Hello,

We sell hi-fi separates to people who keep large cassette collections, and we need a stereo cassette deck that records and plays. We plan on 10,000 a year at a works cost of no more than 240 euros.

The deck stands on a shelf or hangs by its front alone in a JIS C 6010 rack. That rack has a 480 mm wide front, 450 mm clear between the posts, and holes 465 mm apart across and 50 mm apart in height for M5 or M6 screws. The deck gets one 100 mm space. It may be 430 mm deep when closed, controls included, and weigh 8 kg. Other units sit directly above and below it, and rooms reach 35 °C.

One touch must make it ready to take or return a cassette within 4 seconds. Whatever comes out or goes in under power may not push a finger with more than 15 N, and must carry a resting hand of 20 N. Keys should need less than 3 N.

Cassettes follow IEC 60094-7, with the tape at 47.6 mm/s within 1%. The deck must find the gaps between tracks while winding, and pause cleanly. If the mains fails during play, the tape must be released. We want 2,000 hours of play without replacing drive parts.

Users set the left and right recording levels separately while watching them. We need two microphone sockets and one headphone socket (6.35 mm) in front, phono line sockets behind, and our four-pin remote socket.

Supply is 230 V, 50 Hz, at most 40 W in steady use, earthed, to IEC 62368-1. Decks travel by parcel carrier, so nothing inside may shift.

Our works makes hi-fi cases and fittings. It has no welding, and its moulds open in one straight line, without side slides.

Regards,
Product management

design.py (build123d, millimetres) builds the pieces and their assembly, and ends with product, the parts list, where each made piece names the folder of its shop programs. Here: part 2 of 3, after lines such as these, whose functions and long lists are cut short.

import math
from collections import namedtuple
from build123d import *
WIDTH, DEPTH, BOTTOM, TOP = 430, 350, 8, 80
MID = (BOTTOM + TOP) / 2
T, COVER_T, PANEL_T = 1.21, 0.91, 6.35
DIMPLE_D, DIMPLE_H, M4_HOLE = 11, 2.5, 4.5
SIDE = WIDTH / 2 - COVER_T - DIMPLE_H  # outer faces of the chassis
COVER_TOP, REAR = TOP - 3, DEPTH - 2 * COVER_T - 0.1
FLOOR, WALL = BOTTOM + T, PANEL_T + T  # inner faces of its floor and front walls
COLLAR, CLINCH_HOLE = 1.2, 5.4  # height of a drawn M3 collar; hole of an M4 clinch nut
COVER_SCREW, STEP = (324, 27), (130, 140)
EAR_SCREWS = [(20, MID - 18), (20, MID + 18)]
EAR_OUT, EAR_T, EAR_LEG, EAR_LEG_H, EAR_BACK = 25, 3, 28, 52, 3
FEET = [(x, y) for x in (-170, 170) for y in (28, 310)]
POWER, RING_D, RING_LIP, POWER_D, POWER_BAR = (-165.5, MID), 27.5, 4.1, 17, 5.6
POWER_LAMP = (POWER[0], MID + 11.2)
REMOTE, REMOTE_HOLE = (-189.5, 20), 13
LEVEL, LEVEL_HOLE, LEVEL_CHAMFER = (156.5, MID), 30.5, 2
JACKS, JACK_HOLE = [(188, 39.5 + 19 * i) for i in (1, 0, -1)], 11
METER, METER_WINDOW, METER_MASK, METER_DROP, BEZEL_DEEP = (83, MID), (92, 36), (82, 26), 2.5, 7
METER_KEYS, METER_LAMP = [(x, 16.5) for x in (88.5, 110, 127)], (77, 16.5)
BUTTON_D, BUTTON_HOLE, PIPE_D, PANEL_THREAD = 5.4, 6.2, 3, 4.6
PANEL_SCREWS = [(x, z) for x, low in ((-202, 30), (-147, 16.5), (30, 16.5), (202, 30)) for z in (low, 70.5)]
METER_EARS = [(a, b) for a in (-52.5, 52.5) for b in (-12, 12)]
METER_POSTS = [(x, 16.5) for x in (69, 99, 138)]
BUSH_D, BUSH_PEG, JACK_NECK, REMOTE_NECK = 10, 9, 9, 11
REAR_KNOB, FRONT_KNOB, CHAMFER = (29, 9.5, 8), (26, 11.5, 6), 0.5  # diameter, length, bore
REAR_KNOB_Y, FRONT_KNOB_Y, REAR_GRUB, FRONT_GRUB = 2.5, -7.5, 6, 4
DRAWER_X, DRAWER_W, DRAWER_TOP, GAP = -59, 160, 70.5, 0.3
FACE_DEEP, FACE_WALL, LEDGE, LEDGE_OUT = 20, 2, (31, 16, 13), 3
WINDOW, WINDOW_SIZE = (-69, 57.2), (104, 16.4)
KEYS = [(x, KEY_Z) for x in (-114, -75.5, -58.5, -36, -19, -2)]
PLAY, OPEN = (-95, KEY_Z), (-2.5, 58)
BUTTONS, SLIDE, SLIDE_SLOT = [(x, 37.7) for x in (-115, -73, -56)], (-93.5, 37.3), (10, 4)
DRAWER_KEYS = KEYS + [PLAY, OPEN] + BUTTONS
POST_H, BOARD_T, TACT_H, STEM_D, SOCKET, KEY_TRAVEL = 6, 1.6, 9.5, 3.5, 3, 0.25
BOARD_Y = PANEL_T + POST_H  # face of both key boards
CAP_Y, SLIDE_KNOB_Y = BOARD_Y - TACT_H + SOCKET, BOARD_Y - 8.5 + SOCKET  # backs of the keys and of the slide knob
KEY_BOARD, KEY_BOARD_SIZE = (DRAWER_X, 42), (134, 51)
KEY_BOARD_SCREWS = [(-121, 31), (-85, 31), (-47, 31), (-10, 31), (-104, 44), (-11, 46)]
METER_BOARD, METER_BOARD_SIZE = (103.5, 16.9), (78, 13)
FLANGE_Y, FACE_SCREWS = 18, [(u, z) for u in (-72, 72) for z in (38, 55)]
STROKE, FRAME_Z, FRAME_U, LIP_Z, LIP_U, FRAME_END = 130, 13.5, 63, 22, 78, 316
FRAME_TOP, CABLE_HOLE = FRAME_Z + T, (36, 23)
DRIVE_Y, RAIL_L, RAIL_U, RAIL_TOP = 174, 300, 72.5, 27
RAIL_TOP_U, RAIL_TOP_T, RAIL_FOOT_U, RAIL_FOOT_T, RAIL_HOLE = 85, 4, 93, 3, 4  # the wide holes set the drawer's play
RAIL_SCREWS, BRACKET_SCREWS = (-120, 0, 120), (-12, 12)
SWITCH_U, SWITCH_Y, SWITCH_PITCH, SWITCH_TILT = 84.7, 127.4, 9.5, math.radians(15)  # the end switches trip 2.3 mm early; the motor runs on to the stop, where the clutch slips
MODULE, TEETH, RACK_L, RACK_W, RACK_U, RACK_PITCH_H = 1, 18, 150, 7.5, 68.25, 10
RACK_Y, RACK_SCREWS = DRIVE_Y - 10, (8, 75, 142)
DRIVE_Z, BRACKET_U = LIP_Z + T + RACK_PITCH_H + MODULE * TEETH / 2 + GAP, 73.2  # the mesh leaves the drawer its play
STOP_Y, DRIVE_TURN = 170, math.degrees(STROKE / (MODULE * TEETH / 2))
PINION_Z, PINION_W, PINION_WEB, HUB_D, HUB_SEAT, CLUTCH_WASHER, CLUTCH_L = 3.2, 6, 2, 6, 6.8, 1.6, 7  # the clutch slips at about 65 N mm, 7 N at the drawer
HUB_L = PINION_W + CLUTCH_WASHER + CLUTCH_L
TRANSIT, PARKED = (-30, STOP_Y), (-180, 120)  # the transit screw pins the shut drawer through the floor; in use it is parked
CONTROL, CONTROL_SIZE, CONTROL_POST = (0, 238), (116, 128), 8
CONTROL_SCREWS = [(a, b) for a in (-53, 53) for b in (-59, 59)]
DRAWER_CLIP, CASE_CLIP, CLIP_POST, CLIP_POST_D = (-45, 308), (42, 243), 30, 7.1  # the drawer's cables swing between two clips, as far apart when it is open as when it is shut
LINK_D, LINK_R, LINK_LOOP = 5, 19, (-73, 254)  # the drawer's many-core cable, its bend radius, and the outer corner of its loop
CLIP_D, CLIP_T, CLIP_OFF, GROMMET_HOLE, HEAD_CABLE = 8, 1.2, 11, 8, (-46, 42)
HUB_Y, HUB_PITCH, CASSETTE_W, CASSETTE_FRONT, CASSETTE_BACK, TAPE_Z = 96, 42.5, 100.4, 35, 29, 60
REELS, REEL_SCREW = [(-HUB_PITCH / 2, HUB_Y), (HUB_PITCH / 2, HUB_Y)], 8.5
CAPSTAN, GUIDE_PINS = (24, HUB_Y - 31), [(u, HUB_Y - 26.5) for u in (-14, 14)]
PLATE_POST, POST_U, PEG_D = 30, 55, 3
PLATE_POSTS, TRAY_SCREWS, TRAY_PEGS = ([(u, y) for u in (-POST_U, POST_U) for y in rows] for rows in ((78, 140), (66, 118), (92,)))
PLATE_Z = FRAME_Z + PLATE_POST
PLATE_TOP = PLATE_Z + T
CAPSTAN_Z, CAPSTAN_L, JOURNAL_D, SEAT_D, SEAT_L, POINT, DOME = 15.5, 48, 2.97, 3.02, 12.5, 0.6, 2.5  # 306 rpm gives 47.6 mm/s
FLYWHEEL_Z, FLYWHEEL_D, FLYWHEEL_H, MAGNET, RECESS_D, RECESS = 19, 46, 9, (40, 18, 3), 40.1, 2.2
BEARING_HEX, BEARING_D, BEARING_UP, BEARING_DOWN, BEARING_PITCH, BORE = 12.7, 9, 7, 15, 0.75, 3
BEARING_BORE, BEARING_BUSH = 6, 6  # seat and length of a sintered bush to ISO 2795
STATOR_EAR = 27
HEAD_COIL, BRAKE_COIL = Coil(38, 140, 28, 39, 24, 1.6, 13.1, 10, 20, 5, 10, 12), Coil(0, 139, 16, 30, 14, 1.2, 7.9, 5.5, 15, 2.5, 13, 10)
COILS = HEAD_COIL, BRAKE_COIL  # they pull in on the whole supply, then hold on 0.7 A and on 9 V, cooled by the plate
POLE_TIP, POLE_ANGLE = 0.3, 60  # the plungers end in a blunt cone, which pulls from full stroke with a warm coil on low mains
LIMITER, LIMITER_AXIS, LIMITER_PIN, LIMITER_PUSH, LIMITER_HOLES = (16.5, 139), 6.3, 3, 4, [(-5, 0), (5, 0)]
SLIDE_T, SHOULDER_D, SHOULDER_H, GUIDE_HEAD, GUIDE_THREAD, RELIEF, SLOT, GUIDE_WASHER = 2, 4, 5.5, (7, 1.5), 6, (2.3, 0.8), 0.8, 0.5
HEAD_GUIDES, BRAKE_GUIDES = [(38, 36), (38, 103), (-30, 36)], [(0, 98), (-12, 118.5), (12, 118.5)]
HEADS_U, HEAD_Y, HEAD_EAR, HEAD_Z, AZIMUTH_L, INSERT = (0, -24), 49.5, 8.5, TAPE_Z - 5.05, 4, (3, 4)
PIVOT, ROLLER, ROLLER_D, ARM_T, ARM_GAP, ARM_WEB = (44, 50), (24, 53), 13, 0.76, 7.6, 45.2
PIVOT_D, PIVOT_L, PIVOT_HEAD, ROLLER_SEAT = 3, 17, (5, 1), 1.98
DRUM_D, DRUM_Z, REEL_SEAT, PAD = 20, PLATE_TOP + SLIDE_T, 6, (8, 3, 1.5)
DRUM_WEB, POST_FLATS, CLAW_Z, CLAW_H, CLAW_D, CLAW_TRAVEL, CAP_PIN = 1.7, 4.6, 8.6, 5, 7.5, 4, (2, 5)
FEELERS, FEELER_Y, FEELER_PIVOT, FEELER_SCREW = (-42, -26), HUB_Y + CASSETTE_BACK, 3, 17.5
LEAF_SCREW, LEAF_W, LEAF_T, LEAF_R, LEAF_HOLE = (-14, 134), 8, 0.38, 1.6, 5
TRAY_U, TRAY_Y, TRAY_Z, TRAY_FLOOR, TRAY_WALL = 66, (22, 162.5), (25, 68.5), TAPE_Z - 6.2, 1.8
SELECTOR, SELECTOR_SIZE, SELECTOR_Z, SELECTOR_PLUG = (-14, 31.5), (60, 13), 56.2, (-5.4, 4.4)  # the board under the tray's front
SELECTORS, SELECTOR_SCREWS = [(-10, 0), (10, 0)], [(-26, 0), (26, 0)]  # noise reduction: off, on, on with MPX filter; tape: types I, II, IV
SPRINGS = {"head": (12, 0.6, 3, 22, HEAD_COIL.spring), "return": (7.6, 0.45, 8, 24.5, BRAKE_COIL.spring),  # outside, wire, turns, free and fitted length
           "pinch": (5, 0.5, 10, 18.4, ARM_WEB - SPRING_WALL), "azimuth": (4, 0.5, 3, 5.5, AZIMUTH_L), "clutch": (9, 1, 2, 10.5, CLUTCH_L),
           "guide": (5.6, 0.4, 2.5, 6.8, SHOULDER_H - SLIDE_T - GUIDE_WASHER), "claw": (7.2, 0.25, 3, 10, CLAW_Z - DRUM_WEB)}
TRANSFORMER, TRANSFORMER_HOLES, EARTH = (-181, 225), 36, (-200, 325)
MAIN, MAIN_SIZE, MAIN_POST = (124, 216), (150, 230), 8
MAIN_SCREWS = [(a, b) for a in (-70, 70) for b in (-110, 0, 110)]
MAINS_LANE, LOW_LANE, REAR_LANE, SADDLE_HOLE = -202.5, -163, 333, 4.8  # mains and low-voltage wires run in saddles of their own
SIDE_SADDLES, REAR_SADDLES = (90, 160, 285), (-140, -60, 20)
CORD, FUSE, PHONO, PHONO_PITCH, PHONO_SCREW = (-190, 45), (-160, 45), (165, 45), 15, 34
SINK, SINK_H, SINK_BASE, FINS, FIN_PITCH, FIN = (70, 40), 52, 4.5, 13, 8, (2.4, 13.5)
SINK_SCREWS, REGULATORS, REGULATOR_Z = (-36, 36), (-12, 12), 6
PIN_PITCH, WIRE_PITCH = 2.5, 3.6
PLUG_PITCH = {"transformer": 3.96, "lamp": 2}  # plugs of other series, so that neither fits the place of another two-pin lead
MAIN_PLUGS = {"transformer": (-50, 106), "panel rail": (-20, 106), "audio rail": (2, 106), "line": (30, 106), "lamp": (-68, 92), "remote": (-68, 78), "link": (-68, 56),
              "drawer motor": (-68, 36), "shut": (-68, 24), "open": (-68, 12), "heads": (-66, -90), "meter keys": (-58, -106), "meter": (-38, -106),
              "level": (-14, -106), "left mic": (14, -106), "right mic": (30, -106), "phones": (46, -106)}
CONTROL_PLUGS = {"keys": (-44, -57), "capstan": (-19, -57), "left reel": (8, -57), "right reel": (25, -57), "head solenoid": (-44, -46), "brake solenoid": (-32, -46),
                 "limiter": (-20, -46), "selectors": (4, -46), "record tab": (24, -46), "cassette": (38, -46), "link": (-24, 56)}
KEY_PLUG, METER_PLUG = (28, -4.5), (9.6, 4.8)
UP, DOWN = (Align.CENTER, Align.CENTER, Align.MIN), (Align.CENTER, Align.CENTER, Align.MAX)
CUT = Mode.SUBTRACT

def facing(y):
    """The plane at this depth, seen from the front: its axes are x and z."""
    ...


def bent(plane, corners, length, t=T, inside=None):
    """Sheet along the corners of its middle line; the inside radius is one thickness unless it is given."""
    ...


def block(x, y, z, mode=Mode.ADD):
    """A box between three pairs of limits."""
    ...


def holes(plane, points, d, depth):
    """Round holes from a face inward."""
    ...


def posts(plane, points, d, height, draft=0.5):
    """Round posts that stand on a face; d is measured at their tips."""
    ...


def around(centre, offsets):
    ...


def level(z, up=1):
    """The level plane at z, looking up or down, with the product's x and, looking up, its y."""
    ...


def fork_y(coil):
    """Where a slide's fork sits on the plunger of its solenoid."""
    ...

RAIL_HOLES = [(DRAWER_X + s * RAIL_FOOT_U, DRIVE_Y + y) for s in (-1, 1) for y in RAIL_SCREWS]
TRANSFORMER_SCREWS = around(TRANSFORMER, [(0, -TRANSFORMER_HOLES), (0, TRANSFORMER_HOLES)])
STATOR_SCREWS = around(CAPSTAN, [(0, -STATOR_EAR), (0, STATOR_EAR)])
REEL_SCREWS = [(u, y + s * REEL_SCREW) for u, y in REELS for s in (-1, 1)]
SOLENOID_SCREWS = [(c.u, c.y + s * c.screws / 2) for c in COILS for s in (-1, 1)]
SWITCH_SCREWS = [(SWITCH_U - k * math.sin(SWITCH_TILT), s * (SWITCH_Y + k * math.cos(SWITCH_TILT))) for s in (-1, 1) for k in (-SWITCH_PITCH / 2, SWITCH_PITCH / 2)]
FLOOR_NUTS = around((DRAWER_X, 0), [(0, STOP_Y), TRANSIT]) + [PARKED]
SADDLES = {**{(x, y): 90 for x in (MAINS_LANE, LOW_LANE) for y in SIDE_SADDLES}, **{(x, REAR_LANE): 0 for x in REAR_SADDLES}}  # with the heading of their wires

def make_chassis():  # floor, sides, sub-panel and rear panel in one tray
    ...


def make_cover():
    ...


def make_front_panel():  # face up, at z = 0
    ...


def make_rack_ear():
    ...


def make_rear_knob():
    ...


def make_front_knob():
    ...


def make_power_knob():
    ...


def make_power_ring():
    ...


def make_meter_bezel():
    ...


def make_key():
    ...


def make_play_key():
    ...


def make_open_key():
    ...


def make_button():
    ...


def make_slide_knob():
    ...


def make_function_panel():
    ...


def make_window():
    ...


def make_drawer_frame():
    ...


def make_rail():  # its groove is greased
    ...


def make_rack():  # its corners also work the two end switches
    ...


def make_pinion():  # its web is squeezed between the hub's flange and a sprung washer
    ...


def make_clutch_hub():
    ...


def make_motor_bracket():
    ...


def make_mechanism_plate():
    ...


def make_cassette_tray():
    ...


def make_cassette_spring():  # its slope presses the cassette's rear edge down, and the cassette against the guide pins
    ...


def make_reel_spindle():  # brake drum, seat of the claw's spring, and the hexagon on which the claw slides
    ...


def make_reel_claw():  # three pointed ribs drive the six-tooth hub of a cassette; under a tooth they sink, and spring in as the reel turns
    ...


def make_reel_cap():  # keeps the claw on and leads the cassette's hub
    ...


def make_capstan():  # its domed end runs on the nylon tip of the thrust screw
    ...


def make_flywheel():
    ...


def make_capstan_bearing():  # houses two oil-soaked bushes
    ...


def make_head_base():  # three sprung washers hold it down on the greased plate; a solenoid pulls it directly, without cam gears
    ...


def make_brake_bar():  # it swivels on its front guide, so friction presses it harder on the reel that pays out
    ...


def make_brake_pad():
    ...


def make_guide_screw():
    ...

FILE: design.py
def make_pinch_arm():
    z, y = (ARM_GAP + ARM_T) / 2, ARM_WEB - PIVOT[1]
    u, v = ROLLER[0] - PIVOT[0], ROLLER[1] - PIVOT[1]
    with BuildPart() as arm:
        add(bent(Plane.YZ, [(10, z), (y + ARM_T / 2, z), (y + ARM_T / 2, -z), (10, -z)], 60, ARM_T))
        with BuildSketch() as plan:
            Polygon((u - 3.2, -10), (3.6, -10), (3.6, 3.4), (u + 8, 3.4), (u + 3, v + 3), (u - 3.2, v + 3), align=None)
            fillet(plan.vertices(), 2)
        extrude(amount=10, both=True, mode=Mode.INTERSECT)
        block((3, 12.5), (y, y + ARM_T), (-2.2, 2.2))  # tail
        holes(level(10), [(0, 0)], PIVOT_D + 0.1, 20)
        holes(level(10), [(u, v)], ROLLER_SEAT, 20)
        posts(facing(y), [(u, 0)], 3, 0.4, draft=0)  # half-sheared peg that centres the spring
        holes(Plane((0, y + ARM_T, 0), (1, 0, 0), (0, 1, 0)), [(u, 0)], 3, 0.4)
    return arm.part


def make_pivot_pin():
    with BuildPart() as pin:
        Cylinder(PIVOT_D / 2, PIVOT_L, align=DOWN)  # knurled where it is pressed in
        chamfer(pin.edges().sort_by(Axis.Z)[0], CHAMFER)
        Cylinder(PIVOT_HEAD[0] / 2, PIVOT_HEAD[1], align=UP)
    return pin.part


def make_spring(kind):
    outside, wire, _, _, fitted = SPRINGS[kind]
    with BuildPart() as spring:
        Cylinder(outside / 2, fitted, align=UP)
        Hole(outside / 2 - wire)
    return spring.part



def bare_board(size, screws, d):
    with BuildPart() as board:
        Box(*size, BOARD_T, align=UP)
        holes(level(BOARD_T), screws, d, BOARD_T)
    return board.part


def make_main_board():
    return bare_board(MAIN_SIZE, MAIN_SCREWS, 3.2)


def make_control_board():
    return bare_board(CONTROL_SIZE, CONTROL_SCREWS, 3.2)


def make_key_board():
    return bare_board(KEY_BOARD_SIZE, around((-KEY_BOARD[0], -KEY_BOARD[1]), KEY_BOARD_SCREWS), 2.4)


def make_meter_board():
    return bare_board(METER_BOARD_SIZE, around((-METER_BOARD[0], -METER_BOARD[1]), METER_POSTS), 3.2)


def make_selector_board():
    return bare_board(SELECTOR_SIZE, SELECTOR_SCREWS, 2.4)


# ---- Bought parts

def make_screw(d, length):  # pan head with a cross recess, ISO 7045, or a tapping screw
    head, high = {1.6: (3.2, 1.3), 2: (4, 1.6), 2.2: (4.2, 1.8), 2.9: (5.5, 2.4), 3: (5.6, 2.4), 4: (8, 3.1)}[d]
    with BuildPart() as screw:
        Cylinder(head / 2, high, align=UP)
        fillet(screw.edges().sort_by(Axis.Z)[-1], 0.5 * high)
        Cylinder(d / 2, length, align=DOWN)
        with Locations((0, 0, high)):
            for turn in (0, 90):
                Box(0.55 * head, 0.2 * d, high, rotation=(0, 0, turn), mode=CUT)
    return screw.part


def make_set_screw(length):  # its nylon tip is 0.75 long
    with BuildPart() as screw:
        Cylinder(1.5, length - 0.75, align=DOWN)
        Cylinder(1, length, align=DOWN)
        with BuildSketch():
            RegularPolygon(0.75, 6, major_radius=False)
        extrude(amount=-1.5, mode=CUT)
    return screw.part


def make_sleeve(d, bore, length):
    with BuildPart() as sleeve:
        Cylinder(d / 2, length, align=UP)
        if bore:
            Hole(bore / 2)
    return sleeve.part


def make_insert():
    with BuildPart() as insert:
        Cylinder(INSERT[0] / 2, INSERT[1], align=DOWN)
        Hole(1)
    return insert.part


def make_nut(flats, thread, high):
    with BuildPart() as nut:
        with BuildSketch():
            RegularPolygon(flats / 2, 6, major_radius=False)
            Circle(thread / 2, mode=CUT)
        extrude(amount=high)
    return nut.part


def make_clinch_nut():
    with BuildPart() as nut:
        Cylinder(3.95, 2, align=UP)
        Cylinder(CLINCH_HOLE / 2, 0.9, align=DOWN)
        Hole(2)
    return nut.part


def make_grommet():
    with BuildPart() as grommet:
        with Locations((0, 0, 0.9), (0, 0, -T - 0.9)):
            Cylinder(6, 1.8)
        fillet(grommet.edges(), 0.7)
        Cylinder(GROMMET_HOLE / 2, T, align=DOWN)
        Hole(2.5)
    return grommet.part


def make_cable_clip():  # its screw is at the origin, and the cable runs along x
    with BuildPart() as clip:
        with BuildSketch(Plane.YZ):
            with Locations((-CLIP_OFF, 0)):
                Rectangle(CLIP_OFF + 5, 2 * CLIP_T, align=Align.MIN)
            with Locations((-CLIP_OFF, CLIP_D / 2 + CLIP_T)):
                Circle(CLIP_D / 2 + CLIP_T)
                Circle(CLIP_D / 2, mode=CUT)
        extrude(amount=5, both=True)
        Hole(2.2)
    return clip.part


def make_wire_saddle():  # the wires run along x
    with BuildPart() as saddle:
        with BuildSketch(Plane.YZ), Locations((0, 6.5)):
            RectangleRounded(13, 13, 2)
            RectangleRounded(10, 10, 1, mode=CUT)
        extrude(amount=3, both=True)
        Cylinder(SADDLE_HOLE / 2 - 0.05, T, align=DOWN)
        with Locations((0, 0, -T)):
            Cone(1.5, SADDLE_HOLE / 2 + 0.4, 3.5, align=DOWN)
        block((-0.7, 0.7), (-4, 4), (-T - 3.5, 0), CUT)
    return saddle.part


def make_ring_nut(d, thread, mouth):
    with BuildPart() as nut:
        Cylinder(d / 2, PANEL_T + 1, align=UP)
        Cylinder(thread / 2, PANEL_T + 0.2, align=UP, mode=CUT)
        Hole(mouth / 2)
        chamfer(nut.edges().group_by(Axis.Z)[-1], 0.3)
    return nut.part


def make_foot():
    with BuildPart() as foot:
        Cone(6.25, 7.5, BOTTOM, align=DOWN)
        holes(Plane.XY, [(0, 0)], 3.3, BOTTOM)
        holes(level(-2.2), [(0, 0)], 6.8, BOTTOM)
    return foot.part


def tags(points, z, length=5):
    """Solder tags that hang from a face."""
    with Locations(level(z)), Locations(*points):
        Box(2, 0.5, length, align=DOWN)


METER_TAGS, REEL_TAGS = ([(3 * i, y) for i in range(-2, 3)] for y in (0, 11))
JACK_TAGS = [(5, 5), (-5, 5), (-5, -5), (0, -5)]  # ring, tip, sleeve, and a contact that lies on the sleeve's until a plug lifts it
REMOTE_TAGS = [(a, b) for a in (-2, 2) for b in (-2, 2)]
STATOR_PADS, PRIMARY_LEADS = [(-29, 1.8 * i) for i in range(-4, 5)], [(-22, 18), (-22, 26)]
SWITCH_TAGS, POT_TAGS = [(a, b) for a in (-6, 6) for b in (-4, 4)], [(a, b) for b in (-8, 8) for a in (-5, 0, 5)]

def make_jack():  # for a 6.35 mm plug
    with BuildPart() as jack:
        Box(19, 16, 25, align=DOWN)
        Cylinder(JACK_NECK / 2, WALL, align=UP)
        holes(level(WALL), [(0, 0)], 6.45, 31)
        tags(JACK_TAGS, -25)
    return jack.part


def make_remote_socket():
    with BuildPart() as socket:
        Cylinder(7.5, 12, align=DOWN)
        Cylinder(REMOTE_NECK / 2, WALL, align=UP)
        holes(level(WALL), [(0, 0)], 9.4, WALL)
        Cylinder(3.6, WALL - 0.5, align=UP)
        holes(level(WALL), [(0.85 * a, 0.85 * b) for a, b in REMOTE_TAGS], 1.4, 7)
        tags(REMOTE_TAGS, -12)
    return socket.part


def bush_unit(size, terminals, bore):
    with BuildPart() as body:
        Box(*size, align=DOWN)
        Cylinder(BUSH_D / 2, 4.3, align=UP)
        posts(Plane.XY, [(BUSH_PEG, 0)], 2, T, draft=0)
        holes(level(4.3), [(0, 0)], bore, 12)
        tags(terminals, -size[2])
    return body.part


def make_mains_switch():
    return bush_unit((22, 16, 26), SWITCH_TAGS, 6.1)


def make_switch_boot():  # a finger beside the open drawer meets this, not the live tags
    with BuildPart() as boot:
        block((-11.8, 11.8), (-8.9, 8.9), (-42, -14))
        block((-10.7, 10.7), (-7.6, 7.6), (-41.2, -14), CUT)  # stretched over the switch
        holes(level(-14), [(0, 0)], 8, 28)
    return boot.part


def make_switch_shaft():
    with BuildPart() as shaft:
        posts(level(-7.65), [(0, 0)], 6, 26.2, draft=0)
        for s in (-1, 1):
            block((s * 1.5, s * 4), (-4, 4), (5, 20), CUT)
    return shaft.part


def make_level_control():
    return bush_unit((24, 24, 24), POT_TAGS, 8.1)


def make_lamp():
    with BuildPart() as lamp:
        Cylinder(2.2, 10, align=DOWN)
        with Locations((0, 0, -T)):
            Cylinder(2.8, 1, align=DOWN)
        tags([(0, -1), (0, 1)], -10, 4)
    return lamp.part


def make_meter():
    with BuildPart() as meter:
        block((-48, 48), (-19, 19), (-30, -BEZEL_DEEP - 0.3))
        for s in (-1, 1):
            block((s * 48.1, s * 57), (-17, 17), (-5, -2.5))
            block((s * 48.1, s * 49.4), (-17, 17), (-12, -5))
            block((s * 47, s * 49.4), (-17, 17), (-12, -9))
        holes(level(-2.5), METER_EARS, 3.4, 2.5)
        tags(METER_TAGS, -30)
    return meter.part


def make_meter_glass():
    with BuildPart() as glass:
        with BuildSketch():
            Rectangle(88, 31)
            with GridLocations(2, 18, 33, 2):
                Rectangle(1, 5, mode=CUT)
            with GridLocations(8.2, 0, 10, 1):
                Rectangle(7.8, 8, mode=CUT)
        extrude(amount=0.3)
    return glass.part


def make_tact_body():
    with BuildPart() as body:
        Box(6, 6, 3.5, align=UP)
        Box(9, 5.2, 0.3, align=UP)
        holes(level(3.5), [(0, 0)], STEM_D + 0.2, 0.8 + KEY_TRAVEL)
    return body.part


def make_slide_switch():
    with BuildPart() as body:
        Box(10.6, 4.4, 4.5, align=UP)
        block((-3, 3), (-0.8, 0.8), (3, 5), CUT)
    return body.part


def make_slide_lever():
    with BuildPart() as lever:
        block((-1, 1), (-0.75, 0.75), (3.05, 8.5))
    return lever.part


def make_end_switch():
    with BuildPart() as case:
        block((-9.9, 9.9), (-2.9, 7.3), (-3.2, 3.2))
        holes(level(3.2), [(-SWITCH_PITCH / 2, 0), (SWITCH_PITCH / 2, 0)], 2.35, 6.4)
        holes(level(1.9), [(-8.6, 7.6)], 1.3, 3.8)
        with Locations(*[(x, -6.1) for x in (-8, 0.8, 8)]):
            Box(0.5, 6.4, 3.2)
    return case.part


def make_end_lever():
    with BuildPart() as lever:
        Cylinder(0.6, 3.6)
        block((0, 26), (-0.15, 0.15), (-1.8, 1.8))
    return lever.part


def make_gear_motor():  # size N20, whose screws may enter 1.5
    with BuildPart() as motor:
        Cylinder(6, 24, align=DOWN)
        Box(12, 10, 24, align=DOWN, mode=Mode.INTERSECT)
        Box(12, 10, 9, align=DOWN)
        Cylinder(2, 0.8, align=UP)
        holes(level(0.8), [(0, 0)], 3.06, 5.4)
        holes(Plane.XY, [(-4.5, 0), (4.5, 0)], 1.6, 2)
        tags([(-4, 0), (4, 0)], -24, 3)
    return motor.part


def make_motor_shaft(length):
    with BuildPart() as shaft:
        posts(level(-4.5), [(0, 0)], 3, length + 4.5, draft=0)
        block((-2, 2), (1, 2), (1.5, length), CUT)
    return shaft.part


def make_reel_motor():
    with BuildPart() as motor:
        Cylinder(15, 11.5, align=DOWN)
        Cylinder(3, T, align=UP)
        holes(level(T), [(0, 0)], 3.06, T + 4.6)
        holes(Plane.XY, [(0, -REEL_SCREW), (0, REEL_SCREW)], 2, 3.5)
        tags(REEL_TAGS, -11.5, 2.5)
    return motor.part


def make_stator():
    with BuildPart() as stator:
        with BuildSketch():
            Circle(22)
            SlotCenterToCenter(2 * STATOR_EAR, 8, rotation=90)
            with Locations((-25, 0)):
                Rectangle(14, 18)  # solder pads
        extrude(amount=1.6)
        with BuildSketch(level(1.6)), PolarLocations(13.5, 4):
            RectangleRounded(11, 14, 4)  # coils
            RectangleRounded(4, 7, 1, mode=CUT)
        extrude(amount=1.4)
        holes(level(1.6), [(0, -STATOR_EAR), (0, STATOR_EAR)], 3.4, 1.6)
        Hole(3)
    return stator.part


def pole(coil, y, mode=Mode.ADD):
    """The cone of a plunger, or its seat, from y to the rear."""
    r = coil.plunger / 2
    with Locations(facing(y)), Locations((0, -coil.axis)):
        Cone(POLE_TIP * r, r, (1 - POLE_TIP) * r / math.tan(math.radians(POLE_ANGLE / 2)), align=DOWN, mode=mode)


def make_solenoid(coil):  # hangs from z = 0 and pulls toward +y
    inside, axis = coil.long - 2 * coil.steel, [(0, -coil.axis)]
    with BuildPart() as frame:
        Box(coil.wide, coil.long, coil.high, align=DOWN)
        block((-coil.wide, coil.wide), (-inside / 2, inside / 2), (-coil.high, -coil.steel), CUT)
        posts(facing(inside / 2), axis, 2 * (coil.high - coil.axis) - 0.4, inside, draft=0)
        holes(facing(-coil.long / 2), axis, coil.plunger + 0.2, coil.long / 2 + coil.pull)
        pole(coil, coil.pull, CUT)
        holes(Plane.XY, [(0, -coil.screws / 2), (0, coil.screws / 2)], 3, coil.steel)
        for z in (-2 - coil.axis, 2 - coil.axis):
            block((-coil.wide / 2 - 3, -coil.plunger / 2 - 1), (9, 11), (z - 0.25, z + 0.25))
    return frame.part


def make_plunger(coil):
    neck = coil.y - fork_y(coil)
    with BuildPart() as plunger:
        for y, d, length in ((0, coil.plunger, neck - 1.1), (0, coil.plunger / 2, neck + 3), (-neck - 1.1, coil.plunger, 1.9)):
            posts(facing(y), [(0, -coil.axis)], d, length, draft=0)
        pole(coil, 0)
    return plunger.part


def make_limiter():  # stands on z = 0 and pushes toward +x
    axis = [(0, LIMITER_AXIS)]
    with BuildPart() as frame:
        Box(20, 12, 11, align=UP)
        block((-9, 9), (-6, 6), (1, 11), CUT)
        posts(Plane.YZ.offset(-9), axis, 8, 18, draft=0)
        holes(Plane.YZ.offset(10), axis, LIMITER_PIN + 0.1, 20)
        holes(Plane.YZ.offset(2), axis, 4.1, 12)
        holes(level(1), LIMITER_HOLES, 2, 1)
        for x in (-4, 4):
            block((x - 1, x + 1), (3, 9), (LIMITER_AXIS - 0.25, LIMITER_AXIS + 0.25))
    return frame.part


def make_limiter_pin():
    with BuildPart() as pin:
        for x, d, length in ((-15 - LIMITER_PUSH, 4, 17), (-15, LIMITER_PIN, 29)):
            posts(Plane.YZ.offset(x), [(0, LIMITER_AXIS)], d, length, draft=0)
    return pin.part


def make_tape_head(wide):
    with BuildPart() as head:
        with BuildSketch(level(0.8)) as plan:
            with Locations((0, 2.8)):
                Rectangle(wide, 14)
            fillet(plan.vertices().group_by(Axis.Y)[-1], wide / 2 - 0.5)
        extrude(amount=8.5)
        with BuildSketch():
            SlotCenterToCenter(2 * HEAD_EAR, 6)
        extrude(amount=0.8)
        holes(level(0.8), [(-HEAD_EAR, 0), (HEAD_EAR, 0)], 2.4, 0.8)
        posts(facing(-4.2), [(a, b) for a in (-2, 2) for b in (3, 7)], 0.8, 3, draft=0)
    return head.part


def make_feeler_switch():
    with BuildPart() as body:
        block((-4, 4), (-2.5, 13.5), (0, 6))
        block((-4, 4), (5.5, 13.5), (0, TAPE_Z + 4 - PLATE_TOP))
        block((-4, 4), (13.5, FEELER_SCREW + 3.5), (0, 2))
        holes(level(2), [(0, FEELER_SCREW)], 3.4, 2)
        block((-1.6, 1.6), (-2.5, 5.5), (1, 6), CUT)
        holes(Plane.YZ.offset(4), [(0, FEELER_PIVOT)], 1.6, 8)
        for x in (-3.4, 3.4):
            block((x - 0.25, x + 0.25), (13.5, 16.5), (14, 16))
    return body.part


def make_feeler():  # a lever whose nose is ramped both ways, so that it lets a cassette without its tab go
    nose = TAPE_Z - PLATE_TOP - FEELER_PIVOT
    with BuildPart() as feeler:
        with BuildSketch(Plane.YZ):
            Polygon((-1.2, 0), (1.2, 0), (2.6, 6), (2.6, nose + 3.5), (0.6, nose + 3.5), (-1.4, nose), (0.6, nose - 3.5), (0.6, 6), align=None)
            Circle(1.6)
        extrude(amount=1.5, both=True)
        Cylinder(0.75, 7.6, rotation=(0, 90, 0))
    return feeler.part


def make_transformer():
    with BuildPart() as transformer:
        block((-17.5, 17.5), (-30, 30), (0, 51))
        block((-17.5, 17.5), (-TRANSFORMER_HOLES - 6, TRANSFORMER_HOLES + 6), (0, 1.2))
        block((-26, 26), (-19, 19), (11, 41))
        holes(level(1.2), [(0, -TRANSFORMER_HOLES), (0, TRANSFORMER_HOLES)], 4.5, 1.2)
        tags([(22, b) for b in (-8, 8)], 46)
        posts(facing(-19), PRIMARY_LEADS, 3, 6, draft=0)  # the mains side has sleeved leads, and no tags
    return transformer.part


def make_regulator():  # TO-220, fully insulated
    with BuildPart() as body:
        block((-5, 5), (-12.5, 3.2), (0, 2.6))
        block((-5, 5), (-12.5, -3.4), (0, 4.5))
        holes(level(2.6), [(0, 0)], 3.2, 2.6)
        for x in (-2.54, 0, 2.54):
            block((x - 0.4, x + 0.4), (-20, -12.5), (2.6, 3.1))
    return body.part


def make_phono_block():  # four IEC 60603-14 phono sockets
    sockets = [(PHONO_PITCH * (i - 1.5), 0) for i in range(4)]
    with BuildPart() as strip:
        Box(2 * PHONO_SCREW + 8, 16, 8, align=DOWN)
        posts(Plane.XY, sockets, 8.3, 10, draft=0)
        holes(level(10), sockets, 3.3, 14)
        holes(Plane.XY, [(-PHONO_SCREW, 0), (PHONO_SCREW, 0)], 2.3, 8)
        tags([(x, b) for x, _ in sockets for b in (0, -5)], -8)
    return strip.part


def make_cord_grip():
    with BuildPart() as grip:
        Cylinder(6, 9.6, align=DOWN)
        Box(12, 10.8, 20, mode=Mode.INTERSECT)
        Cylinder(7.5, 6.4, align=UP)
        with Locations((0, 0, -T)):
            Cone(5.4, 6.4, 3, align=DOWN)
        Hole(3.4)
    return grip.part


def make_fuse_holder():
    with BuildPart() as holder:
        Cylinder(6, 10, align=DOWN)
        Box(12, 11, 20, mode=Mode.INTERSECT)
        Cylinder(7.5, 8, align=UP)
        Cylinder(5.25, 28, align=DOWN)
        tags([(0, -3), (0, 3)], -28)
    return holder.part


def make_fuse_boot():
    with BuildPart() as boot:
        posts(level(-40), [(0, 0)], 12, 26, draft=0)
        holes(level(-14), [(0, 0)], 9.9, 25.2)  # stretched over the holder
        holes(level(-14), [(0, 0)], 6.4, 26)
    return boot.part


def make_earth_tag():
    with BuildPart() as tag:
        Cylinder(4, 0.8, align=UP)
        block((0, 14), (-2, 2), (0, 0.8))
        Hole(2.15)
    return tag.part


# ---- Places

def front(point, y):
    """z points out of the front."""
    return Location((point[0], y, point[1]), (90, 0, 0))


def back(point, y):
    """z points to the rear."""
    return Location((point[0], y, point[1]), (-90, 0, 0))


def side(s, x, point):
    """z points out of the left (s = -1) or right side."""
    return Location((s * x, *point), (0, s * 90, 0))


def on(point, z, turn=(0, 0, 0)):
    return Location((*point, z), turn)


def carried(point, z, turn=(0, 0, 0)):
    """A place in the drawer."""
    return Location((DRAWER_X + point[0], point[1], z), turn)


def mouth(coil):
    """Where a plunger leaves its solenoid; z points to the front."""
    return front((DRAWER_X + coil.u, PLATE_Z - coil.axis), coil.y - coil.long / 2)


FLIP, ORIGIN = (180, 0, 0), (0, 0)
END_SWITCHES = [carried((SWITCH_U, DRIVE_Y + s * SWITCH_Y), RAIL_TOP + 3.2) * Plane((0, 0, 0), (-math.sin(SWITCH_TILT), s * math.cos(SWITCH_TILT), 0), (0, 0, s)).location for s in (-1, 1)]
LEVER_FREE, LEVER_PRESSED = 12.5, 3.1  # it switches at 5 degrees and may go to 2
GEAR_MOTOR = carried((BRACKET_U + T, DRIVE_Y), DRIVE_Z) * Plane((0, 0, 0), (0, -1, 0), (-1, 0, 0)).location
CLUTCH = GEAR_MOTOR * Pos(0, 0, PINION_Z)
SLIDES = [front(SLIDE, BOARD_Y)] + [carried(p, SELECTOR_Z) for p in around(SELECTOR, SELECTORS)]
CLIPS = [carried(DRAWER_CLIP, FRAME_Z + CLIP_POST), on(CASE_CLIP, BOTTOM + CLIP_POST)]
ALL_KEYS = DRAWER_KEYS + METER_KEYS
REGULATOR_SCREWS = around(SINK, [(x, REGULATOR_Z) for x in REGULATORS])


# ---- Wiring

def at(place, x=0, y=0, z=0):
    return list((place * Pos(x, y, z)).position)


def cable(d, colour, *stops):
    """A cable through (body, point) stops; a stop may also give its heading."""
    p = [Vector(stop[1]) for stop in stops]
    ways = [stop[2] if stop[2:] else (p[min(i + 1, len(p) - 1)] - p[max(i - 1, 0)]).normalized() for i, stop in enumerate(stops)]
    return {"d": d, "finish": colour + " plastic", "through": [[stop[0], list(a), list(b)] for stop, a, b in zip(stops, p, ways)]}


def rounded(*corners):
    """The stops of a run on one body whose square corners are bent to LINK_R."""
    body, p = corners[0][0], [Vector(point) for _, point in corners]
    ways, steps = [(b - a).normalized() for a, b in zip(p, p[1:])], [(math.sin(k * math.pi / 6), math.cos(k * math.pi / 6)) for k in range(4)]
    bends = [(body, corner + (a * (s - 1) + b * (1 - c)) * LINK_R, a * c + b * s) for corner, a, b in zip(p[1:], ways, ways[1:]) for s, c in steps]
    return [(body, p[0], ways[0]), *bends, (body, p[-1], ways[-1])]


def plug(name, pin=0, body="frame"):
    """The last two stops of a wire: down onto a pin of the main board, or of the control board in the drawer."""
    board, plugs = (on(MAIN, BOTTOM + MAIN_POST), MAIN_PLUGS) if body == "frame" else (carried(CONTROL, FRAME_Z + CONTROL_POST), CONTROL_PLUGS)
    return [(body, at(board, plugs[name][0] + pin * PLUG_PITCH.get(name, PIN_PITCH), plugs[name][1], BOARD_T + z)) for z in (16, 0)]


def leads(place, terminals, way, name, body="frame", start=None, first=0):
    """A wire from each terminal of a part, along a common way, to its pin of a plug."""
    colours = ("red", "black", "white", "yellow", "orange", "violet")
    return [cable(1, colours[i % 6], (start or body, at(place, *t)), *[(b, (x + 0.4 * i, y, z + 0.4 * i)) for b, (x, y, z) in way], *plug(name, first + i, body))
            for i, t in enumerate(terminals)]


def fixed(*points):
    return [("frame", p) for p in points]


def riding(*points):
    return [("drawer", (DRAWER_X + u, y, z)) for u, y, z in points]

def wiring():
    switch = [at(front(POWER, WALL), a, b, -30) for a, b in SWITCH_TAGS]
    fuse = [at(back(FUSE, REAR), 0, b, -32) for b in (-3, 3)]
    primary = [at(on(TRANSFORMER, FLOOR), x, -24.5, z) for x, z in PRIMARY_LEADS]
    split = (CORD[0], REAR - 16, CORD[1])
    sleeve = [[at(back(FUSE, REAR), 0, b, z) for z in (-38, -46)] for b in (-1.6, 1.6)]
    boot = [[at(front(POWER, WALL), math.copysign(1.6, a), math.copysign(1.6, b), z) for z in (-40, -48)] for a, b in SWITCH_TAGS]
    mains = lambda i, *stations: [(MAINS_LANE + 3.2 * (i // 2 - 0.5), y, FLOOR + 4.5 + 3.5 * (i % 2)) for y in stations]
    low = lambda i, *stations: fixed(*[(LOW_LANE + 1.5 + i, y, FLOOR + 5) for y in stations], (LOW_LANE + 4, REAR_LANE - 6 + i, FLOOR + 6),
                                     *[(x, REAR_LANE + i, FLOOR + 5) for x in REAR_SADDLES], (44, REAR_LANE - 4 + i, 34))
    out = lambda u: riding((u, 150, 22), (u, 164, 19), (u, 171, 32))
    over = lambda u: riding((u, 156, 52), (u, 157, 28)) + out(u)[1:]
    down = lambda u: riding(*[(HEAD_CABLE[0] - 1, HEAD_CABLE[1] + u, z) for z in (54, 44, 35)], (-46 + u, 90, 22))
    clips = lambda z: [(body, at(clip, x, -CLIP_OFF, CLIP_D / 2 + CLIP_T + z)) for body, clip in zip(("drawer", "frame"), CLIPS) for x in (-8, 0, 8)]
    (_, start), (_, leave), (_, arrive), (_, end) = plug("link", 0, "drawer")[1], *clips(1.4)[2:4], plug("link", 9)[1]
    loop = [(start[0] - DRAWER_X, start[1]), (start[0] - DRAWER_X, LINK_LOOP[1]), LINK_LOOP, (LINK_LOOP[0], leave[1])]
    return [
        cable(6.8, "black", *fixed((CORD[0], DEPTH + 70, 3.5), (CORD[0], DEPTH + 15, CORD[1]), (CORD[0], REAR, CORD[1]), split)),
        cable(2, "brown", *fixed(split, (-178, 308, 44), (-168, 300, 46), *sleeve[0][::-1], fuse[0])),
        cable(3, "brown", *fixed(fuse[1], *sleeve[1], (-170, 294, 40), (-194, 302, 22), *mains(0, 294, 285, 240, 210, 160, 90, 80), (-176, 66, 36), *boot[0][::-1], switch[0])),
        cable(3, "blue", *fixed(split, (-196, 308, 26), *mains(2, 294, 285, 240, 210, 160, 90, 80), (-170, 68, 34), *boot[2][::-1], switch[2])),
        cable(2, "green and yellow", *fixed(split, (-180, 318, 28), at(on(EARTH, FLOOR), 12, 0, 0.8))),
        *[cable(3, colour, *fixed(switch[i], *boot[i], (-178 + 2 * i, 66, 43), *mains(i, 80, 90, 160, 168), (-203, 186, primary[i // 2][2] - 2), primary[i // 2]))
          for i, colour in ((1, "brown"), (3, "blue"))],
        *leads(on(TRANSFORMER, FLOOR), [(22, b, 45) for b in (-8, 8)], fixed((-158, 250, 58), (-159, 268, 24)) + low(-3, 285), "transformer"),
        *leads(front(POWER_LAMP, PANEL_T), [(0, b, -13) for b in (-1, 1)], fixed((-160, 32, 58), (-148, 50, 50), (-157, 72, 20)) + low(1.2, 90, 160, 225, 285), "lamp"),
        *leads(front(REMOTE, WALL), [(a, b, -16) for a, b in REMOTE_TAGS], fixed((-185, 40, 18), (-166, 66, 15)) + low(-0.5, 90, 160, 225, 285), "remote"),
        *[w for p, name in zip(REGULATOR_SCREWS, ("panel rail", "audio rail"))
          for w in leads(front(p, REAR), [(x, -19, 3.1) for x in (-2.54, 0, 2.54)], fixed((p[0] + 4, REAR - 14, 30)), name)],
        *leads(back(PHONO, REAR - T), [(PHONO_PITCH * (i - 1.5), b, -12) for i in range(4) for b in (0, -5)], fixed((PHONO[0] - 4, 324, 44)), "line"),
        *leads(front(LEVEL, WALL), [(a, b, -28) for a, b in POT_TAGS], fixed((152, 60, 44)), "level"),
        *[w for p, name, used in zip(JACKS, ("left mic", "right mic", "phones"), (JACK_TAGS[1:], JACK_TAGS[1:], JACK_TAGS[:3]))
          for w in leads(front(p, WALL), [(a, b, -29) for a, b in used], fixed((p[0] - 2, 60, p[1] + 2)), name)],
        *leads(front(METER, WALL), [(a, b, -34) for a, b in METER_TAGS], fixed((METER[0], 60, MID)), "meter"),
        *leads(front(METER_BOARD, BOARD_Y + BOARD_T), [(METER_PLUG[0] + i * WIRE_PITCH, METER_PLUG[1], 0) for i in range(4)], fixed((116, 30, 16), (100, 70, 18)), "meter keys"),
        *leads(GEAR_MOTOR, [(x, 0, -26.5) for x in (-4, 4)], fixed((48, 180, 42)), "drawer motor"),
        *[w for place, name, y in zip(END_SWITCHES, ("open", "shut"), (75, 275))
          for w in leads(place, [(x, -8.5, 0) for x in (-8, 0.8)], fixed((42, y, 32)), name)],
        *[w for p, name, u in zip(REELS, ("left reel", "right reel"), (-20, 12))
          for w in leads(carried(p, PLATE_Z), [(a, b, -13.5) for a, b in REEL_TAGS], riding((u, 120, 24)) + out(u), name, "drawer")],
        *[w for c, name, u in zip(COILS, ("head solenoid", "brake solenoid"), (16, -16))
          for w in leads(carried((c.u, c.y), PLATE_Z), [(-c.wide / 2 - 2.5, 10, z - c.axis) for z in (-2, 2)], riding((u, 154, 25)) + out(u)[1:], name, "drawer")],
        *leads(carried(LIMITER, PLATE_TOP), [(x, 8.5, LIMITER_AXIS) for x in (-4, 4)], over(12), "limiter", "drawer"),
        *[w for u, name in zip(FEELERS, ("record tab", "cassette"))
          for w in leads(carried((u, FEELER_Y), PLATE_TOP), [(x, 16, 15) for x in (-3.4, 3.4)], over(u), name, "drawer")],
        *leads(carried(CAPSTAN, FRAME_TOP), [(*p, 1.6) for p in STATOR_PADS], riding((-8, 80, 19), (-4, 110, 19)) + out(0), "capstan", "drawer"),
        *leads(front(KEY_BOARD, BOARD_Y + BOARD_T), [(KEY_PLUG[0] + i * WIRE_PITCH, KEY_PLUG[1], 0) for i in range(8)],
               riding(*[(CABLE_HOLE[0] - 1.4, y, CABLE_HOLE[1] + z) for y, z in ((15.2, 12), (15, -1), (FLANGE_Y - 1, -1.4), (FLANGE_Y + 4, -1.4))],
                      (30, 29, 18), (-20, 32, 18), (-40, 90, 18)) + out(-40), "keys", "drawer"),
        *leads(carried(SELECTOR, SELECTOR_Z), [(SELECTOR_PLUG[0] + i * WIRE_PITCH, SELECTOR_PLUG[1], 0) for i in range(4)],
               riding((-24, 37, 59), (-38, 38, 59)) + down(-1.2) + out(-34), "selectors", "drawer"),
        cable(LINK_D, "grey", *rounded(("drawer", start), *riding(*[(*p, leave[2]) for p in loop]), ("drawer", leave)),
              *rounded(*fixed(arrive, (end[0], *arrive[1:]), (*end[:2], arrive[2]), end))),
        *[w for u, pins, first in zip(HEADS_U, (4, 2), (0, 4))
          for w in leads(carried((u, HEAD_Y), HEAD_Z), [(a, -7, b) for b in (3, 7) for a in (-2, 2)][:pins],
                         riding((u - 8, 39, 60)) + down(0.6) + out(-48) + riding((-56, 270, 43), (-66, 288, 46)) + clips(-3.2) + fixed((58, 205, 42)), "heads", start="head base", first=first)],
    ]


if __name__ == "__main__":
    m16x3, m2x3, m2x4, m2x5, m2x10 = (make_screw(*s) for s in ((1.6, 3), (2, 3), (2, 4), (2, 5), (2, 10)))
    m3x3, m3x5, m3x6, m3x8, m4x5, m4x8, m4x10 = (make_screw(*s) for s in ((3, 3), (3, 5), (3, 6), (3, 8), (4, 5), (4, 8), (4, 10)))
    tapping, large_tapping = make_screw(2.2, 6.5), make_screw(2.9, 9.5)
    ear, rail, key, button, spindle, pad = make_rack_ear(), make_rail(), make_key(), make_button(), make_reel_spindle(), make_brake_pad()
    guide_screw, guide_nut, foot, jack, tact = make_guide_screw(), make_nut(5.5, 3, 4), make_foot(), make_jack(), make_tact_body()
    stem, jack_nut, bush_nut = make_sleeve(STEM_D, 0, TACT_H - 2.7), make_ring_nut(JACK_HOLE - 0.4, JACK_NECK, 6.6), make_nut(14, BUSH_D, 2.4)
    post6, post8, post30 = (make_sleeve(4.2, 3, h) for h in (POST_H, MAIN_POST, PLATE_POST))
    end_switch, end_lever, reel_motor, reel_shaft = make_end_switch(), make_end_lever(), make_reel_motor(), make_motor_shaft(DRUM_Z + REEL_SEAT - PLATE_Z)
    clinch, grommet, clip, feeler_switch, feeler = make_clinch_nut(), make_grommet(), make_cable_clip(), make_feeler_switch(), make_feeler()
    m4_washer, m3_washer, m16_washer = make_sleeve(8, 4.3, 0.5), make_sleeve(6, 3.2, 0.4), make_sleeve(4, 1.7, 0.3)
    regulator, grub, spacer, clip_post = make_regulator(), make_set_screw(6), make_sleeve(8, 4.3, DIMPLE_H), make_sleeve(CLIP_POST_D, 4, CLIP_POST)
    claw, claw_spring, cap, guide_spring, guide_washer = make_reel_claw(), make_spring("claw"), make_reel_cap(), make_spring("guide"), make_sleeve(8, 4.3, GUIDE_WASHER)
    slide_switch, slide_lever, slide_knob, saddle = make_slide_switch(), make_slide_lever(), make_slide_knob(), make_wire_saddle()
    bush = make_sleeve(BEARING_BORE + 0.04, BORE, BEARING_BUSH)
    assembly = Compound(children=[
        Location() * make_chassis(),  # Chassis-1
        Location() * make_cover(),  # Cover-1
        front(ORIGIN, 0) * make_front_panel(),  # Front panel-1
        *[on((s * WIDTH / 2, 0), MID, (0, 90 - 90 * s, 0)) * ear for s in (-1, 1)],  # Rack ear
        *[side(s, WIDTH / 2 + EAR_T, p) * m4x10 for s in (-1, 1) for p in EAR_SCREWS],  # Ear screw
        *[side(s, SIDE + COVER_T, p) * spacer for s in (-1, 1) for p in EAR_SCREWS],  # Ear spacer
        *[side(s, SIDE + COVER_T, COVER_SCREW) * m4_washer for s in (-1, 1)],  # Cover washer
        *[side(s, SIDE + COVER_T + 0.5, COVER_SCREW) * m4x5 for s in (-1, 1)],  # Cover screw
        *[side(-s, T - SIDE, p) * clinch for s in (-1, 1) for p in EAR_SCREWS + [COVER_SCREW]],  # Clinch nut
        *[on(p, BOTTOM, FLIP) * clinch for p in TRANSFORMER_SCREWS + [EARTH]],  # Clinch nut
        *[on(p, FLOOR) * clinch for p in FLOOR_NUTS],  # Clinch nut
        on(PARKED, BOTTOM, FLIP) * m4x8,  # Transit screw-1
        *[on(p, FLOOR, (0, 0, turn)) * saddle for p, turn in SADDLES.items()],  # Wire saddle
        *[back(p, WALL) * m3x5 for p in PANEL_SCREWS],  # Panel screw
        *[on(p, BOTTOM) * foot for p in FEET],  # Foot
        *[on(p, BOTTOM - 2.2, FLIP) * m3x6 for p in FEET],  # Foot screw
        front(POWER, WALL) * make_mains_switch(),  # Mains switch-1
        front(POWER, WALL) * make_switch_shaft(),  # Switch shaft-1
        front(POWER, WALL) * make_switch_boot(),  # Switch boot-1
        front(POWER, 3.6) * make_power_knob(),  # Power knob-1
        front(POWER, PANEL_T) * make_power_ring(),  # Power ring-1
        front(POWER_LAMP, PANEL_T) * make_lamp(),  # Power lamp-1
        front(REMOTE, WALL) * make_remote_socket(),  # Remote socket-1
        front(REMOTE, PANEL_T) * make_ring_nut(REMOTE_HOLE - 0.4, REMOTE_NECK, 10),  # Remote nut-1
        front(LEVEL, WALL) * make_level_control(),  # Level control-1
        front(LEVEL, WALL + 7.65) * make_sleeve(7.97, 6.1, 21.7),  # Outer shaft-1
        front(LEVEL, WALL + 7.65) * make_sleeve(5.97, 0, 30.5),  # Inner shaft-1
        *[front(p, PANEL_T) * bush_nut for p in (POWER, LEVEL)],  # Bush nut
        front(LEVEL, REAR_KNOB_Y) * make_rear_knob(),  # Rear knob-1
        front(LEVEL, FRONT_KNOB_Y) * make_front_knob(),  # Front knob-1
        *[on((LEVEL[0], y), MID - d / 2 - 6, FLIP) * grub for y, d in ((REAR_KNOB_Y - REAR_GRUB, 7.97), (FRONT_KNOB_Y - FRONT_GRUB, 5.97))],  # Knob screw
        *[front(p, WALL) * jack for p in JACKS],  # Jack
        *[front(p, PANEL_T) * jack_nut for p in JACKS],  # Jack nut
        front(METER, WALL) * make_meter_bezel(),  # Meter bezel-1
        front(METER, WALL) * make_meter(),  # Meter-1
        front((METER[0], MID - METER_DROP), WALL + BEZEL_DEEP + 0.3) * make_meter_glass(),  # Meter glass-1
        *[back(p, WALL + 5) * m3x8 for p in around(METER, METER_EARS)],  # Meter screw
        *[back(p, PANEL_T) * post6 for p in METER_POSTS],  # Short standoff
        front(METER_BOARD, BOARD_Y + BOARD_T) * make_meter_board(),  # Meter board-1
        *[back(p, BOARD_Y + BOARD_T) * m3x5 for p in METER_POSTS],  # Meter board screw
        front(METER_LAMP, PANEL_T) * make_sleeve(PIPE_D - 0.05, 0, PANEL_T + 0.3),  # Light pipe-1
        front(ORIGIN, 0) * make_function_panel(),  # Function panel-1
        front(WINDOW, FACE_WALL) * make_window(),  # Window-1
        front(KEY_BOARD, BOARD_Y + BOARD_T) * make_key_board(),  # Key board-1
        *[back(p, BOARD_Y + BOARD_T) * tapping for p in KEY_BOARD_SCREWS],  # Key board screw
        *[front(p, BOARD_Y) * tact for p in ALL_KEYS],  # Key switch
        *[front(p, BOARD_Y - 2.7) * stem for p in ALL_KEYS],  # Key stem
        *[front(p, CAP_Y) * key for p in KEYS],  # Key
        front(PLAY, CAP_Y) * make_play_key(),  # Play key-1
        front(OPEN, CAP_Y) * make_open_key(),  # Open key-1
        *[front(p, CAP_Y) * button for p in BUTTONS + METER_KEYS],  # Button
        *[place * slide_switch for place in SLIDES],  # Slide switch
        *[place * slide_lever for place in SLIDES],  # Slide lever
        *[place * Pos(0, 0, BOARD_Y - SLIDE_KNOB_Y) * slide_knob for place in SLIDES],  # Slide knob
        *[back((DRAWER_X + u, z), FLANGE_Y + T) * large_tapping for u, z in FACE_SCREWS],  # Face screw
        carried(ORIGIN, 0) * make_drawer_frame(),  # Drawer frame-1
        *[carried((0, DRIVE_Y), 0, (0, 0, turn)) * rail for turn in (180, 0)],  # Rail
        *[on(p, FLOOR + RAIL_FOOT_T) * m3x6 for p in RAIL_HOLES],  # Rail screw
        carried((0, STOP_Y), BOTTOM, FLIP) * m4x8,  # Stop screw-1
        carried((RACK_U, RACK_Y), LIP_Z + T) * make_rack(),  # Rack-1
        *[carried((RACK_U, RACK_Y + y), LIP_Z, FLIP) * tapping for y in RACK_SCREWS],  # Rack screw
        carried((0, DRIVE_Y), 0) * make_motor_bracket(),  # Motor bracket-1

        *[carried((RAIL_TOP_U, DRIVE_Y + y), RAIL_TOP + T) * m2x5 for y in BRACKET_SCREWS],  # Bracket screw
        GEAR_MOTOR * make_gear_motor(),  # Drawer motor-1
        GEAR_MOTOR * make_motor_shaft(PINION_Z + HUB_SEAT),  # Drawer motor shaft-1
        *[GEAR_MOTOR * Pos(x, 0, T) * m16_washer for x in (-4.5, 4.5)],  # Drawer motor washer
        *[GEAR_MOTOR * Pos(x, 0, T + 0.3) * m16x3 for x in (-4.5, 4.5)],  # Drawer motor screw
        CLUTCH * make_clutch_hub(),  # Clutch hub-1
        CLUTCH * make_pinion(),  # Pinion-1
        CLUTCH * Pos(0, 0, PINION_W) * make_sleeve(12, 6.4, CLUTCH_WASHER),  # Clutch washer-1
        CLUTCH * Pos(0, 0, HUB_L - CLUTCH_L) * make_spring("clutch"),  # Clutch spring-1
        CLUTCH * Pos(0, 0, HUB_L) * make_sleeve(9, 3.2, 0.8),  # Hub washer-1
        CLUTCH * Pos(0, 0, HUB_L + 0.8) * tapping,  # Hub screw-1
        *[place * end_switch for place in END_SWITCHES],  # End switch
        *[place * Location((-8.6, 7.6), a) * end_lever for place, a in zip(END_SWITCHES, (LEVER_FREE, LEVER_PRESSED))],  # End lever
        *[carried((u, DRIVE_Y + y), RAIL_TOP + 6.4) * m2x10 for u, y in SWITCH_SCREWS],  # End switch screw
        *[carried(p, FRAME_Z) * post30 for p in PLATE_POSTS],  # Long standoff
        carried(ORIGIN, 0) * make_mechanism_plate(),  # Mechanism plate-1
        *[carried(p, PLATE_TOP) * m3x6 for p in PLATE_POSTS],  # Plate screw
        carried(ORIGIN, 0) * make_cassette_tray(),  # Cassette tray-1
        *[carried(p, PLATE_TOP + TRAY_WALL) * m3x5 for p in TRAY_SCREWS],  # Tray screw
        carried(SELECTOR, SELECTOR_Z - BOARD_T) * make_selector_board(),  # Selector board-1
        *[carried(p, SELECTOR_Z - BOARD_T, FLIP) * tapping for p in around(SELECTOR, SELECTOR_SCREWS)],  # Selector board screw
        carried(CAPSTAN, FRAME_TOP) * make_stator(),  # Stator-1
        *[carried(p, FRAME_TOP + 1.6) * m3x5 for p in STATOR_SCREWS],  # Stator screw
        carried(CAPSTAN, CAPSTAN_Z - 5, FLIP) * make_set_screw(5),  # Thrust screw-1
        carried(CAPSTAN, FRAME_Z - COLLAR, FLIP) * make_nut(5.5, 3, 1.5),  # Lock nut-1
        carried(CAPSTAN, CAPSTAN_Z) * make_capstan(),  # Capstan-1
        carried(CAPSTAN, FLYWHEEL_Z) * make_flywheel(),  # Flywheel-1
        carried(CAPSTAN, FLYWHEEL_Z + RECESS - MAGNET[2]) * make_sleeve(*MAGNET),  # Rotor magnet-1
        carried(CAPSTAN, PLATE_Z) * make_capstan_bearing(),  # Capstan bearing-1
        *[carried(CAPSTAN, PLATE_Z + z) * bush for z in (BEARING_UP - BEARING_BUSH, -BEARING_DOWN)],  # Capstan bush
        carried(CAPSTAN, PLATE_TOP) * make_nut(11, BEARING_D, 2),  # Bearing nut-1
        carried(CAPSTAN, PLATE_Z + BEARING_UP + GAP) * make_sleeve(6, JOURNAL_D - 0.08, 0.5),  # Oil washer-1
        *[carried(p, PLATE_Z) * reel_motor for p in REELS],  # Reel motor
        *[carried(p, PLATE_Z) * reel_shaft for p in REELS],  # Reel shaft
        *[carried(p, PLATE_TOP) * m2x4 for p in REEL_SCREWS],  # Reel motor screw
        *[carried(p, DRUM_Z) * spindle for p in REELS],  # Reel spindle
        *[carried(p, DRUM_Z + DRUM_WEB) * claw_spring for p in REELS],  # Claw spring
        *[carried(p, DRUM_Z + CLAW_Z) * claw for p in REELS],  # Reel claw
        *[carried(p, DRUM_Z + CLAW_Z + CLAW_H) * cap for p in REELS],  # Reel cap
        carried(HEAD_COIL[:2], PLATE_Z) * make_solenoid(HEAD_COIL),  # Head solenoid-1
        carried(HEAD_COIL[:2], PLATE_Z) * make_plunger(HEAD_COIL),  # Head plunger-1
        mouth(HEAD_COIL) * make_spring("head"),  # Head spring-1
        carried(BRAKE_COIL[:2], PLATE_Z) * make_solenoid(BRAKE_COIL),  # Brake solenoid-1
        carried(BRAKE_COIL[:2], PLATE_Z) * make_plunger(BRAKE_COIL),  # Brake plunger-1
        mouth(BRAKE_COIL) * make_spring("return"),  # Return spring-1
        *[carried(p, PLATE_TOP) * m3_washer for p in SOLENOID_SCREWS],  # Solenoid washer
        *[carried(p, PLATE_TOP + 0.4) * m3x3 for p in SOLENOID_SCREWS],  # Solenoid screw
        carried(LIMITER, PLATE_TOP) * make_limiter(),  # Limiter-1
        carried(LIMITER, PLATE_TOP) * make_limiter_pin(),  # Limiter pin-1
        *[carried(p, PLATE_Z, FLIP) * m2x3 for p in around(LIMITER, LIMITER_HOLES)],  # Limiter screw
        carried(ORIGIN, PLATE_TOP) * make_head_base(),  # Head base-1
        carried(ORIGIN, PLATE_TOP) * make_brake_bar(),  # Brake bar-1
        *[front((DRAWER_X + u, DRUM_Z + PAD[1] / 2), y + DRUM_D / 2 + PAD[2]) * pad for u, y in REELS],  # Brake pad
        *[carried(p, PLATE_TOP + SLIDE_T) * guide_washer for p in HEAD_GUIDES],  # Guide washer
        *[carried(p, PLATE_TOP + SLIDE_T + GUIDE_WASHER) * guide_spring for p in HEAD_GUIDES],  # Guide spring
        *[carried(p, PLATE_TOP) * guide_screw for p in HEAD_GUIDES + BRAKE_GUIDES],  # Guide screw
        *[carried(p, PLATE_Z, FLIP) * guide_nut for p in HEAD_GUIDES + BRAKE_GUIDES],  # Guide nut
        carried(LEAF_SCREW, PLATE_TOP) * make_cassette_spring(),  # Cassette spring-1

        carried(LEAF_SCREW, PLATE_TOP + LEAF_T) * m3x3,  # Leaf screw-1
